We supply cable accessories to utilities and switchgear installers. They need a two-hole compression lug that ends a stranded power cable and bolts it to a switch pad, transformer spade or busbar end.

1. **Volume and cost.** 50,000 a year. It is a cheap consumable, crimped once and never reused, so unit cost matters a great deal.
2. **Cable.** 4/0 AWG class B strand, aluminium or copper, 107 mm² and 13.4 mm across. It must enter at least 45 mm.
3. **Crimping.** Fitters keep their hydraulic tools, whose dies take a round barrel 22.2 ±0.25 mm across. Allow at least 40 mm of full-diameter length, and show where the dies go.
4. **Terminal.** NEMA CC 1 two-hole pattern: 14.3 mm holes at 44.45 mm centres for 1/2 in bolts. The terminal's metal ends 15.9 mm beyond each hole. Installers use flat washers 27 to 35 mm across and tighten to 54 N m.
5. **Current.** 260 A continuous with copper cable, and 15 kA for one second.
6. **Voltage.** Systems up to 35 kV, inside a cable termination, so no sharp outside edges.
7. **Environment.** Outdoors, −40 to 90 °C, with 130 °C in emergency overload. Rain must not reach the strands through the lug. Brushed aluminium strands must not oxidise again in the joint.
8. **Loads when bolted down, one at a time.** 2 kN pull along the cable; 200 N sideways at the cable entry.
9. **Room when fitted.** 175 mm long and 35 mm wide.
10. **Storage.** Ready to crimp from the shelf, clean inside, after storage at up to 60 °C. Any closure must resist a 10 N pull and open in a gloved hand below 70 N, without tools.
11. **Approval.** UL 486A-486B for both conductor metals at 90 °C.
12. **Making.** We have machining centres, sheet-metal equipment, lathes, finishing, presses and saws. Outside suppliers cover rubber, castings, metal stock, fasteners, forgings, plating, extrusions and mouldings.

---

**What the joint has to survive**

1. **Three loads set the metal.** These are the 2 kN pull, the 200 N side load at the cable entry, and the bolts. At 54 N m a 1/2 in bolt pulls about 54 / (0.2 × 0.0127) = 21.3 kN. The barrel must also yield readily under the crimp, so the metal has to be soft. I work to a yield of 75 MPa.

**One soft metal for two kinds of cable**

2. **The body is aluminium 1350, tin plated.** Copper would conduct better, but it weighs 3.3 times as much for the same shape. It also expands less than aluminium strands, which works against the grip in heat cycles. A harder aluminium alloy would resist the crimp and conduct less. Tin gives one surface that suits both copper and aluminium partners.

3. **The wall is 4.1 mm.** The dies fix the outside at 22.2 mm, so the bore is 14.0 mm, 0.6 mm over the strand. The barrel section is π × 18.1 × 4.1 = 233 mm², or 2.2 times the conductor. At 61% of copper's conductivity that equals 142 mm² of copper, more than the cable has.

**Getting a flat pad and a round barrel from one piece**

4. **The body is a tube with one end pressed flat.** Milling from bar would start with at least 157 × 30.2 × 22.2 mm, about 280 g, for a product that weighs 103 g. A forging gives a solid pad, but its bore still has to be drilled. The tube brings its bore with it. Its two walls make a pad 8.2 mm thick, and the flattening closes the far end of the bore, leaving only a narrow wedge to seal with resin.

5. **The neck is 26.6 mm long.** Over that length the back of the tube falls 14 mm, a slope of 28°. Half the length would make it 46° and fold the metal much harder. The bore narrows to a wedge here, and the resin that fills it stops the conductor about 50 mm in.

**Where the contact face lies**

6. **The pad is flush with one side of the barrel.** A pad on the barrel's axis would leave the barrel standing 7 mm past the contact face, and the neck would start to rise only about 4 mm beyond the terminal's edge. A joggle that lifts the contact face 5 mm clear of the barrel would allow mounting anywhere along a bar. It would also put the pad's middle 12 mm off the cable's axis: 2000/244 + 2000 × 12/327 = 82 MPa, above yield. Flush, the offset is 7 mm and the stress is 51 MPa.

7. **A low heel ends the contact face 87.7 mm from the pad's end.** The hollow behind it is 1.1 mm deep and leaves 3 mm of wall. A NEMA pad reaches 76.25 mm, so it stops before the heel.

**Room for bolts and washers**

8. **The flat on the washer side is 80.5 mm long.** The inner hole's centre is 20.15 mm from the neck. A 35 mm washer needs 17.5 mm, and the bolt has 0.8 mm of play to each side in its hole. With a flat 2 mm shorter, the washer would clear the neck by 0.65 mm when centred, and the fitter would have to centre it before tightening. The outer hole is 15.9 mm from the pad's end, to match the terminal.

9. **The pad is trimmed to 30.2 mm wide.** It leaves the press about 32.5 mm wide. The cut gives straight edges and room for an R2 radius, and leaves about 3 mm of metal at each fold. Beside a hole 127 mm² remains. The end has an R1 radius, and the holes are chamfered 0.3 mm on both faces.

**Helping the fitter**

10. **Two bands of shallow ticks mark the die positions.** They are centred 13.6 and 37.8 mm from the mouth, the middles of the two halves of the full-diameter length. The cap's edge lies over part of the outer band, but its grip ends 6 mm from the mouth, well short of the ticks. The ticks are 0.2 mm deep, so they take little from the wall. A 1 mm chamfer in the mouth gathers the strands.

**Keeping oxide out until the crimp**

11. **The bore is dosed with 2.3 cm³ of mineral-oil grease as oxide inhibitor.** That is the room round the strands, (154 − 107) × 50 = 2.3 cm³. The wedge would take about 2.8 cm³ more, but resin fills it. The entering conductor drives the grease between the strands.

12. **A soft LDPE cap goes over the barrel.** A plug in the bore could pick up grease and carry it away when pulled. The cap grips outside on a land of 21.6 mm, 0.6 mm under the barrel. A ring on its floor lands on the mouth and keeps grease off the grip. Three slits let air past the land as the cap goes on.

**Making 50,000 a year**

- **Body blank:** seamless tube, lightly drawn and sawn. It needs a ductile grade.
- **Pad and neck:** pressed flat cold, with no heating afterwards. This hardens them and leaves the barrel soft.
- **Holes:** both pierced in one holding, so the punches set the pitch. Each hole is wider than the 8.2 mm pad is thick.
- **Mouth and bands:** one lathe set-up.
- **Pad edges, hole chamfers and heel:** two light milling set-ups.
- **Finish:** tumbled, then tin plated after all cutting. The blind bore must be drained and dried.
- **Cap:** injection moulded. The core draws first, then the slightly bulged skirt strips out of its ring without side slides.
- **Bought in:** tube, cap mouldings, sealing resin, inhibitor and plating. Bolts and washers come from the installer.

**From plated body to packed lug**

1. Gauge the bore, hole pitch and pad flatness.
2. Fill the wedge with resin, keeping it off the barrel's bore, and cure it.
3. Dose the inhibitor from the bottom of the bore outward.
4. Press the cap on until its ring meets the mouth, then wipe.
5. Crimp and pull samples from each lot.

**Check against the brief**

1. **Volume and cost:** the processes suit 50,000 a year; not costed. The milling is the first cost to attack, since a shaped press die could replace it.
2. **Cable:** met. The bore is 14.0 mm, and at its smallest 13.75 mm, for a 13.4 mm strand. Entry is about 50 mm against the 45 mm needed, as far as the resin in the wedge.
3. **Crimping:** met. The barrel is 22.2 ±0.1 mm across, within the dies' ±0.25 mm, with 48.4 mm at full diameter behind the rounded rim, where 40 mm is asked. The inner band's centre is 12.1 mm from the neck, so dies up to 24 mm wide keep off it. A band 46 mm from the mouth would be only 3.9 mm from the neck, and a die more than 7.7 mm wide would press on the neck too.
4. **Terminal:** the hole pattern is met, and a 27 mm washer clears the neck easily. A 35 mm one clears it by 20.15 − 17.5 − 0.8 = 1.85 mm even with the bolt hard against the side of its hole, which leaves room for the washer's own play on the bolt. A 35 mm washer overhangs the pad by 2.4 mm at each side and, on the outer bolt, by 1.6 mm at the end. Bolt pressure is 21,300/394 = 54 MPa under a 27 mm washer and 35 MPa under a 35 mm one. Soft aluminium creeps, so conical washers are needed, and bolt tension after heat cycles is to be tested.
5. **Current:** 260 A gives 1.1 A/mm² in the barrel and at most 2.1 beside a hole; temperature rise is to be tested. At 15 kA the barrel warms by about 64² × 3.6×10⁻⁵ / 2.43×10⁻³ = 61 K in one second. The metal beside the holes would run hotter if it carried everything, though the contact face sheds current before it. The fault rating is to be tested.
6. **Voltage:** the pad's outline and the barrel's rim are rounded. The side edges of the heel and hollow, and the ticks, have no radius of their own and rely on tumbling. Performance at 35 kV is to be tested inside a termination.
7. **Environment:** to be tested, with the rain seal tried after crimping and heat cycles. The pad's seam is pressed shut, not welded, and the holes cross it. With an open wedge, only the closed fold and the grease would keep water back, and neither is a lasting seal. So 2.8 cm³ of resin fills the wedge, and water from the seam meets 26 mm of it before the barrel's bore. The resin must withstand 130 °C, and briefly 90 + 61 = 151 °C in a fault. It is cured before the grease goes in, which costs a dosing and a curing step. Whether the grease keeps brushed strands from oxidising again is to be judged by the joint's resistance over the heat cycles.
8. **Loads:** met by calculation for the body, against the yield of 75 MPa. The pull gives 51 MPa. The side load, 83 mm from the edge of a 27 mm washer, gives 200 × 83/327 = 51 MPa. The crimp's grip is to be tested.
9. **Room:** met by the lug, at 157 × 30.2 mm in a space of 175 × 35 mm.
10. **Storage:** at 60 °C the cap has 0.14 mm of tightness left at worst, before the LDPE relaxes. The pull-off force, estimated at 15 to 55 N, and the seal are to be tested. The 15 N belongs to the loosest fit, 0.3 mm; hot, that cap would hold only about 15 × 0.14/0.3 = 7 N, short of the 10 N asked. Its land must go from 21.6 to 21.4 mm before release. The loosest cap then holds about 15 × 0.34/0.3 = 17 N hot, less what the LDPE loses by softening, and the tightest opens at about 55 × 1.1/0.9 = 67 N, just below 70 N. Both are to be tested.
11. **Approval:** to be tested. Copper strands in an aluminium barrel are the harder case, because the barrel expands more.

One limit comes with the flush pad. In the middle of a long bar, the crimped and sleeved barrel needs a spacer under the pad.

design.py (build123d, millimetres) builds the pieces and their assembly, and ends with product, the parts list, where each made piece names the folder of its shop programs. Its other words: bodies: what moves as one, the first standing still; joints: a tree, each at 0 in the pose drawn; holds_by: the pair that keeps a setting, or hand, or load; lifted: off the floor for this move; flexible: thin and springy; stops: copies that meet at the end of a range; order: each copy with the way it comes from, and how far; show: about six seconds of the product at work; stands: false if it is held, hung or bolted down; mounted: what a wall, door or bench holds; comes_out: pulls right out; yearly: how many are made in a year; spec: the ratings, loads, sizes and flows of such a product; tools: tool points with their payload; fills: oil, gas, sand, potting or vacuum in a vessel, not drawn; tolerances: datums, sizes and fits that matter, by piece.

FILE: design.py
"""Aluminium two-hole compression lug for 4/0 AWG cable, with its end cap."""
import math

from build123d import *


# Lug body: a tube with one end pressed flat. Its axis is z, its mouth lies at z = 0, and the contact face looks toward -y.
BARREL_D, WALL = 22.2, 4.1  # seamless 7/8 in tube; its bore takes 4/0 AWG strand of 13.4
LENGTH = 157.0
FLAT_L = 80.5  # the washer face has room for a 35 washer on the inner bolt, even off centre
NECK_L = 1.2 * BARREL_D  # the flattening die's long, straight run-out
PAD_L, PAD_W = 87.7, 30.2  # the contact face runs on to the heel
EDGE_R, END_R = 2.0, 1.0  # the folded edges are trimmed and rounded after pressing
HEEL_R, HEEL_ANGLE = 2.0, 30  # a low heel, as the pad lies flush with the barrel instead of joggled
HOLLOW_R, HOLLOW_L = 6.0, 14.0  # the neck falls away under the heel
MOUTH_CHAMFER, RIM_R = 1.0, 1.5  # lead-ins for the strands, and for the cap and the sealing sleeve
HOLE_D, HOLE_PITCH, HOLE_END = 14.3, 44.45, 15.9  # NEMA CC 1 two-hole pad, for 1/2 in bolts
HOLE_CHAMFER = 0.3
BAND_Z = (13.6, 37.8)  # knurled bands that place the crimp dies, each amid half the full-diameter length
TICKS, TICK_L, TICK_W, TICK_DEPTH = 44, 2.5, 0.5, 0.2
WEDGE_TIP, WEDGE_SHORT = 0.1, 0.5  # the bore closes in a wedge just before the pad's root

BARREL_R, BORE_D, PAD_T = BARREL_D / 2, BARREL_D - 2 * WALL, 2 * WALL
ROOT_Z, HEEL_Z = LENGTH - FLAT_L, LENGTH - PAD_L
BARREL_L = ROOT_Z - NECK_L
FACE_Y = -BARREL_R
PAD_Y, BACK_Y = FACE_Y + WALL, FACE_Y + PAD_T
HOLE_Z = (LENGTH - HOLE_END, LENGTH - HOLE_END - HOLE_PITCH)
PRESSED_W = math.pi * (BARREL_D - WALL) / 2 + WALL
FLARE = (PRESSED_W - BARREL_D) / 2 / NECK_L  # slope of the neck's sides
SHOULDER = BORE_D / NECK_L  # slope of the neck's back
BLEND_L = (PRESSED_W - PAD_W) / FLARE  # the neck's sides curve into the pad's

# End cap: its closed end lies on z = 0.
CAP_L = 18.0
FLANGE_D, FLANGE_T, CAP_EDGE_R = 28.4, 1.5, 0.4
SKIRT_D, BULGE_D = 24.0, 24.6
CAP_DRAFT, CAP_LEAD = 0.6, 0.3  # the skirt's bore opens from the barrel's size
GRIP_D, GRIP_Z, GRIP_RAMP = BARREL_D - 0.6, 9.0, 1.5  # a land under the bulge grips the barrel
VENTS, VENT_W, VENT_DEPTH = 3, 1.0, 0.25  # slits across the land let trapped air out
SEAT_Z, SEAT_W = 4.5, 0.8  # a ring on the floor shuts the barrel's mouth
SEAT_R = (BORE_D / 2 + MOUTH_CHAMFER + BARREL_R - RIM_R) / 2
DISH_D, DISH_DEPTH = 22.0, 0.2
DIMPLE_D, DIMPLE_DEPTH, GATE_D = 5.0, 0.3, 1.0  # the gate's pip stands in a dimple


def section(z, front, width, depth, corner):
    """A rounded outline at z that lies against the plane y = front; even a round one keeps four short sides to loft from."""
    with BuildSketch(Plane.XY.offset(z)) as outline:
        with Locations((0, front + depth / 2)):
            RectangleRounded(width, depth, min(corner, depth / 2 - 0.01))
    return outline.sketch.face()


def neck_section(back):
    """The neck's skin, so far back from the pad's root."""
    blend = max(1 - back / BLEND_L, 0)
    width = PRESSED_W - 2 * FLARE * back - (PRESSED_W - PAD_W) * blend**2
    return section(ROOT_Z - back, FACE_Y, width, PAD_T + SHOULDER * back, BARREL_R * back / NECK_L + EDGE_R * blend**4)


def heel_line():
    """The heel and the hollow under it, seen from the side as (y, z)."""
    with BuildLine() as line:
        heel = JernArc((FACE_Y, HEEL_Z), (0, -1), HEEL_R, HEEL_ANGLE)
        hollow = JernArc(heel @ 1, heel % 1, HOLLOW_R, -HEEL_ANGLE)
        TangentArc(hollow @ 1, (FACE_Y, HEEL_Z - HOLLOW_L), tangent=hollow % 1)
    return line.wire()


def make_lug_body():
    with BuildPart() as body:
        # Neck and pad; the pad's two walls lie shut on each other and are drawn as one
        loft([neck_section(NECK_L), neck_section(BLEND_L)], ruled=True)
        loft([neck_section(back) for back in (BLEND_L, BLEND_L / 2, 0)])
        extrude(neck_section(0), amount=FLAT_L)
        fillet(body.edges().group_by(Axis.Z)[-1], END_R)
        # Wedge end of the bore, filled with resin after plating
        loft([section(BARREL_L, PAD_Y, BORE_D, BORE_D, BORE_D / 2),
              section(ROOT_Z - WEDGE_SHORT, PAD_Y, PRESSED_W - PAD_T, WEDGE_TIP, WEDGE_TIP / 2)], ruled=True, mode=Mode.SUBTRACT)
        # Heel
        with BuildSketch(Plane.YZ):
            with BuildLine():
                add(heel_line())
                Polyline((FACE_Y, HEEL_Z), (FACE_Y - WALL, HEEL_Z), (FACE_Y, HEEL_Z - HOLLOW_L))
            make_face()
        extrude(amount=PAD_W, both=True, mode=Mode.SUBTRACT)
        # Barrel
        with BuildSketch(Plane.XZ) as wall:
            with Locations((BORE_D / 2, 0)):
                Rectangle(WALL, BARREL_L, align=Align.MIN)
            fillet(wall.vertices().sort_by_distance((BARREL_R, 0))[0], RIM_R)
            chamfer(wall.vertices().sort_by_distance((0, 0))[0], MOUTH_CHAMFER)
        revolve()
        # Bolt holes, chamfered on both faces
        for y, way in ((FACE_Y, -1), (BACK_Y, 1)):
            with Locations(*[Plane((0, y, z), z_dir=(0, way, 0)) for z in HOLE_Z]):
                CounterSinkHole(HOLE_D / 2, HOLE_D / 2 + HOLE_CHAMFER, counter_sink_angle=90)
        # Crimp bands
        with BuildSketch(*[Plane.XY.offset(z) for z in BAND_Z]):
            with PolarLocations(BARREL_R, TICKS, start_angle=180 / TICKS):
                Polygon((-TICK_DEPTH, 0), (TICK_DEPTH, -TICK_W), (TICK_DEPTH, TICK_W), align=None)
        extrude(amount=TICK_L / 2, both=True, mode=Mode.SUBTRACT)
    return body.part


def make_end_cap():
    grip_r, skirt_r, draft = GRIP_D / 2, SKIRT_D / 2, math.tan(math.radians(CAP_DRAFT))
    mouth_r = BARREL_R + (CAP_L - GRIP_Z - GRIP_RAMP) * draft
    floor_r = grip_r - (GRIP_Z - FLANGE_T) * draft
    foot = SEAT_W / 2 + (SEAT_Z - FLANGE_T) * draft
    with BuildPart() as cap:
        with BuildSketch(Plane.XZ) as profile:
            with BuildLine():
                dimple = TangentArc((GATE_D / 2, DISH_DEPTH + DIMPLE_DEPTH), (DIMPLE_D / 2, DISH_DEPTH), tangent=(1, 0))
                flange = Polyline(dimple @ 1, (DISH_D / 2 - DISH_DEPTH, DISH_DEPTH), (DISH_D / 2, 0),
                                  (FLANGE_D / 2, 0), (FLANGE_D / 2, FLANGE_T), (skirt_r, FLANGE_T))
                skirt = ThreePointArc(flange @ 1, (BULGE_D / 2, (FLANGE_T + CAP_L) / 2), (skirt_r, CAP_L))
                bore = Polyline(skirt @ 1, (mouth_r + CAP_LEAD, CAP_L), (mouth_r, CAP_L - 2 * CAP_LEAD),
                                (BARREL_R, GRIP_Z + GRIP_RAMP), (grip_r, GRIP_Z), (floor_r, FLANGE_T))
                seat = Polyline(bore @ 1, (SEAT_R + foot, FLANGE_T), (SEAT_R + SEAT_W / 2, SEAT_Z),
                                (SEAT_R - SEAT_W / 2, SEAT_Z), (SEAT_R - foot, FLANGE_T))
                Polyline(seat @ 1, (0, FLANGE_T), (0, 0), (GATE_D / 2, 0), dimple @ 0)
            make_face()
            fillet([v for v in profile.vertices() if v.X > skirt_r - CAP_EDGE_R], CAP_EDGE_R)
            fillet([v for v in profile.vertices() if GATE_D < v.X < BARREL_R and math.isclose(v.Y, FLANGE_T)], CAP_EDGE_R)
        revolve()
        # Vents
        with BuildSketch(Plane.XY.offset(SEAT_Z)):
            with PolarLocations(grip_r + VENT_DEPTH - VENT_W / 2, VENTS):
                RectangleRounded(VENT_W, VENT_W, VENT_W / 4)
        extrude(amount=CAP_L, mode=Mode.SUBTRACT)
    return cap.part


if __name__ == "__main__":
    assembly = Compound(children=[
        Location((0, 0, SEAT_Z)) * make_lug_body(),  # Lug body-1
        Location((0, 0, 0)) * make_end_cap(),  # End cap-1
    ])

CAP_PULL = 25.0
product = {
    "name": "Aluminium two-hole compression lug, 4/0 AWG",
    "yearly": 50000,
    "pieces": {
        # Lightly drawn tube, soft enough to crimp; pressing it flat cold work-hardens pad and neck
        "Lug body": {"folder": "lug_body", "material": "aluminium 1350", "finish": "tin"},
        # Its thin, soft skirt stretches over the barrel; drawn unstretched, into the barrel by the interference
        "End cap": {"folder": "end_cap", "material": "LDPE", "finish": "white plastic", "flexible": True},
    },
    "bodies": {"lug": ["Lug body-1"], "cap": ["End cap-1"]},
    # The cap can also be twisted against its friction, which sets nothing
    "joints": [{"name": "uncap", "type": "slide", "on": "lug", "moves": "cap", "at": [0, 0, SEAT_Z], "axis": [0, 0, -1],
                "range": [0, CAP_PULL], "comes_out": True, "lifted": True, "holds_by": ["End cap-1", "Lug body-1"]}],
    "stops": [{"joint": "uncap", "at": 0, "between": ["End cap-1", "Lug body-1"]}],
    # Resin, cured in the wedge, seals the pad's seam off from the bore; then a stiff grease that clings in the bore
    # behind the cap and fills the room round the strands
    "fills": [{"in": "Lug body-1", "of": "sealing resin", "litres": 0.0028},
              {"in": "Lug body-1", "of": "mineral oil grease (oxide inhibitor)", "litres": 0.0023}],
    "order": [{"put": ["Lug body-1"]}, {"put": ["End cap-1"], "from": [0, 0, -1], "travel": CAP_PULL}],
    # In use the cap stays off, and the fitter crimps the barrel and bolts the pad
    "show": [{"move": {"uncap": CAP_PULL}, "seconds": 3}, {"move": {"uncap": 0}, "seconds": 3}],
    "tolerances": {
        "Lug body": {"datums": [[0, FACE_Y, sum(HOLE_Z) / 2], [HOLE_D / 2, PAD_Y, HOLE_Z[0]]],
                     "features": [{"at": [BARREL_R, 0, CAP_L], "size": [-0.1, 0.1]},
                                  {"at": [BORE_D / 2, 0, CAP_L], "size": [-0.25, 0.15]},
                                  {"at": [HOLE_D / 2, PAD_Y, HOLE_Z[1]], "size": "H13", "position": 0.4}]},
        "End cap": {"features": [{"at": [0, GRIP_D / 2, SEAT_Z + RIM_R], "size": [-0.2, 0.2]}]},
    },
    "stands": False,
    "mounted": ["Lug body-1"],  # by two 1/2 in bolts with conical washers, which are not sold with it
    "spec": {
        "mates": [["Lug body-1", "NEMA lug 2"]],
        # It unbolts from the bar, but must be cut off its cable
        "swap": {"pull": [0, 1, 0], "grip": "Lug body-1", "live": False, "tools": True},
        # The lug is bare: 35 kV holds inside a cable termination, the currents with copper cable, 15 kA for 1 s
        "volts": 35000, "amps": 260, "hz": 60, "ka": 15, "watts_lost": 2, "grams": 103,
        "use": "outdoor", "celsius": [-40, 90],  # for the body with the cap off; 130 C in emergency overload
        # The crimp's pull-out test, and a fitter's arm on the mouth as the cable is dressed
        "loads": [{"on": "Lug body-1", "newtons": 2000, "way": [0, 0, -1], "at": [0, 0, SEAT_Z + BAND_Z[0]]},
                  {"on": "Lug body-1", "newtons": 200, "way": [0, 1, 0], "at": [0, 0, SEAT_Z]}],
    },
}
